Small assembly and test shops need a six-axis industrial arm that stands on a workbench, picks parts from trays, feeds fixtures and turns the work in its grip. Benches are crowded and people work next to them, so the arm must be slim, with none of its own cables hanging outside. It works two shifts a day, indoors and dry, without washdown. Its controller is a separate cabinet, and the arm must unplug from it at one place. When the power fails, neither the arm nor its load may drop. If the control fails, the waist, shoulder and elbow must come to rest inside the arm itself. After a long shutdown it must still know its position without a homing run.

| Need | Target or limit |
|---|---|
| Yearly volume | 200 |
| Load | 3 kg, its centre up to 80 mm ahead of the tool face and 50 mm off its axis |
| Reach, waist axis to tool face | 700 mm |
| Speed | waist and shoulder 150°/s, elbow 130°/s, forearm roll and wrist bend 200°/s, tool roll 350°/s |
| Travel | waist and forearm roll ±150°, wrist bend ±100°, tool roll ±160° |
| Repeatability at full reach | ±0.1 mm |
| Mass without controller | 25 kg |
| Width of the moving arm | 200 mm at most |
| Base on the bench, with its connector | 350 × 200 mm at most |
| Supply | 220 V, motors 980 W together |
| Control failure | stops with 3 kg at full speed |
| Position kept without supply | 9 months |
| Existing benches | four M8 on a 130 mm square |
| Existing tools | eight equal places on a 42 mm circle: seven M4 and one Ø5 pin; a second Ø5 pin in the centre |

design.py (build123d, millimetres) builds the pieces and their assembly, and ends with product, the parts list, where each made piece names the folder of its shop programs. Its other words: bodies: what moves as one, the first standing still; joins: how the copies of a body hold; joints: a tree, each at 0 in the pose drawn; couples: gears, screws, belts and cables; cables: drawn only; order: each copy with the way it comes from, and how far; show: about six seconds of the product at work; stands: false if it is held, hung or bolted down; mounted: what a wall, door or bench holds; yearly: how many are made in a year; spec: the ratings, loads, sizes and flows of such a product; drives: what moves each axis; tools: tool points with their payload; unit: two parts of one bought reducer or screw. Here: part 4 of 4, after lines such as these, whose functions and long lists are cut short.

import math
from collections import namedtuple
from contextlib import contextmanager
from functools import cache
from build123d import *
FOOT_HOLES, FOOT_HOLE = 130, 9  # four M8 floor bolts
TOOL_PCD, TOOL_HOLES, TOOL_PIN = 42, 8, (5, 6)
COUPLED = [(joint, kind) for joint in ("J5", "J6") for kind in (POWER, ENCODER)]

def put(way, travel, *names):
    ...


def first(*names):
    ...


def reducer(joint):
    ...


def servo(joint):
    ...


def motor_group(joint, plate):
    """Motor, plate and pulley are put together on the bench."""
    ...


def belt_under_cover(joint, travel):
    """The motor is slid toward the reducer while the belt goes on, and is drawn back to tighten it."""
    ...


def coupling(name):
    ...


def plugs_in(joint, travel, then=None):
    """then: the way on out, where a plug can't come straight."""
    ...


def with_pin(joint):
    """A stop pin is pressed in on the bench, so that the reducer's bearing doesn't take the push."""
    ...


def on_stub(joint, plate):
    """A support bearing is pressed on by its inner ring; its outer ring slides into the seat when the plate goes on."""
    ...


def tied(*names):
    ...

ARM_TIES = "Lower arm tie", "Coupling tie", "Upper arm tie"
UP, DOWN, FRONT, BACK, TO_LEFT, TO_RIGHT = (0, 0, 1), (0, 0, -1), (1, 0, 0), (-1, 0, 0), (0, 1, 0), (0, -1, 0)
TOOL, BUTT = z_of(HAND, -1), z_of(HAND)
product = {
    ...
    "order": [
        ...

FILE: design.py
        motor_group("J2", "Motor plate-2"), put(TO_RIGHT, 155, "@J2 motor"), put(TO_RIGHT, 40, "J2 plate screw"), *belt_under_cover("J2", 25),
        put(TO_RIGHT, 60, "Right side plate dowel"), put(TO_RIGHT, 50, "Right side plate"), put(TO_RIGHT, 60, "Right side plate screw"),
        put(TO_LEFT, 160, *reducer("J3")), put(TO_LEFT, 140, "J3 reducer screw"), with_pin("J3"), put(TO_LEFT, 125, "@J3 stop"), put(TO_LEFT, 115, "J3 output screw"),
        on_stub("J3", "Left side plate"), put(TO_LEFT, 50, "@J3 support"), put(TO_LEFT, 70, "Left side plate screw"),
        motor_group("J3", "Motor plate-3"), put(TO_RIGHT, 135, "@J3 motor"), put(TO_RIGHT, 40, "J3 plate screw"), *belt_under_cover("J3", 20),
        {"group": "J4 reducer", "steps": [first(*reducer("J4")), put(BACK, 15, "J4 input pulley"), put(BACK, 15, "J4 pulley screw")]},
        put(FRONT, 200, "@J4 reducer"), put(FRONT, 170, "J4 reducer screw"),
        put(BACK, 125, "J4 belt"), motor_group("J4", "J4 motor plate"), put(BACK, 125, "@J4 motor"), put(BACK, 115, "J4 plate screw"),
        put(BACK, 100, "Short bracket-2"), put(BACK, 100, "Elbow bracket screw"),
        put(FRONT, 120, "Forearm body"), put(FRONT, 145, "J4 output screw"), put(FRONT, 205, "J4 sleeve"), put(FRONT, 135, "J4 sleeve screw"),
        put(FRONT, 15, "Access plug"), put(TO_RIGHT, 60, "Right forearm dowel"), put(TO_LEFT, 60, "Left forearm dowel"), motor_group("J5", "J5 motor plate"),
        {"group": "wrist drive", "steps": [
            first("Right forearm plate"), put(TO_LEFT, 45, *reducer("J5")), put(TO_LEFT, 35, "J5 reducer screw"), put(TO_LEFT, 65, "@J5 motor"),
            put(TO_RIGHT, 30, "J5 plate screw"), *belt_under_cover("J5", 20)]},
        put(TO_RIGHT, 115, "@wrist drive"), put(TO_RIGHT, 65, "Right forearm screw"), put(TO_LEFT, 110, "Wrist housing"), put(TO_LEFT, 80, "J5 output screw"),
        {"group": "tool drive", "steps": [
            first("Collar"), put(TOOL, 30, *reducer("J6")), put(TOOL, 35, "J6 reducer screw"), put(BUTT, 40, *servo("J6")), put(BUTT, 60, "J6 motor screw"),
            plugs_in("J6", 15)]},  # its cables reach out of the barrel, and their slack is drawn back into the loop
        put(TOOL, 15, "Collar dowel"), put(TOOL, 55, "@tool drive"), put(TOOL, 60, "Collar screw"), put(TOOL, 15, "Tool flange"), put(TOOL, 25, "J6 output screw"),
        put(TO_LEFT, 80, "Wrist clip"), put(TO_LEFT, 80, "Wrist clip screw"),
        on_stub("J5", "Left forearm plate"), put(TO_LEFT, 55, "@J5 support"), put(TO_LEFT, 55, "Left forearm screw"),
        put(TO_LEFT, 35, "Short bracket-1", "Arm bracket", "Forearm clip"), put(TO_LEFT, 45, "Shoulder bracket screw", "Arm bracket screw", "Forearm clip screw"),
        *(put(TO_LEFT, 35, *coupling(name)) for name in COUPLED), tied("Shoulder tie", *ARM_TIES, "Elbow tie"),
        plugs_in("J1", 10, (0, 0, -50)), plugs_in("J2", 10, (0, 40, 0)), plugs_in("J3", 50), plugs_in("J4", 40), plugs_in("J5", 70),
        {"group": "battery", "steps": [first("Battery board"), put(TO_LEFT, 20, "Battery holder")]},
        put(TO_LEFT, 40, "Board spacer"), put(TO_LEFT, 50, "@battery"), put(TO_LEFT, 55, "Battery screw", "Board screw"), put(TO_LEFT, 50, "Cell"),
        put(DOWN, 25, "Base hatch"), put(DOWN, 30, "Hatch screw"),
        put(BACK, 150, "Elbow cap"), put(UP, 25, "Cap top screw"), put(DOWN, 25, "Cap bottom screw"),
        *(step for k, (hand, way) in enumerate((("Right", TO_RIGHT), ("Left", TO_LEFT))) for step in (
            put(way, 30, f"Shoulder strip-{k + 1}", f"Arm strip-{k + 1}"), put(way, 50, f"{hand} shoulder cover", f"{hand} arm cover", f"{hand} forearm cover"),
            put(way, 55, f"{hand} shoulder cover screw", f"{hand} arm cover screw", f"{hand} forearm cover screw"))),
    ],
    "show": [
        {"move": {"J1": -55, "J2": 75, "J3": -45, "J5": 3}, "seconds": 1.2}, {"move": {"J2": 95, "J3": -40, "J5": -22, "J6": 90}, "seconds": 0.8},
        {"move": {"J1": 60, "J2": 34, "J3": -60, "J4": 90, "J5": -30, "J6": -120}, "seconds": 1.5},
        {"move": {"J2": 95, "J3": -40, "J4": 0, "J5": -22, "J6": 0}, "seconds": 1.2},
        {"move": {"J1": 0, "J2": 0, "J3": 0, "J5": 0}, "seconds": 1.3},
    ],
    "spec": {"grams": 25000, "volts": 220, "watts": 980, "mates": [["Foot-1", f"holes {FOOT_HOLES}"], ["Tool flange-1", f"PCD {TOOL_PCD}"]]},
    "stands": False,
    "mounted": ["Foot-1"],
}
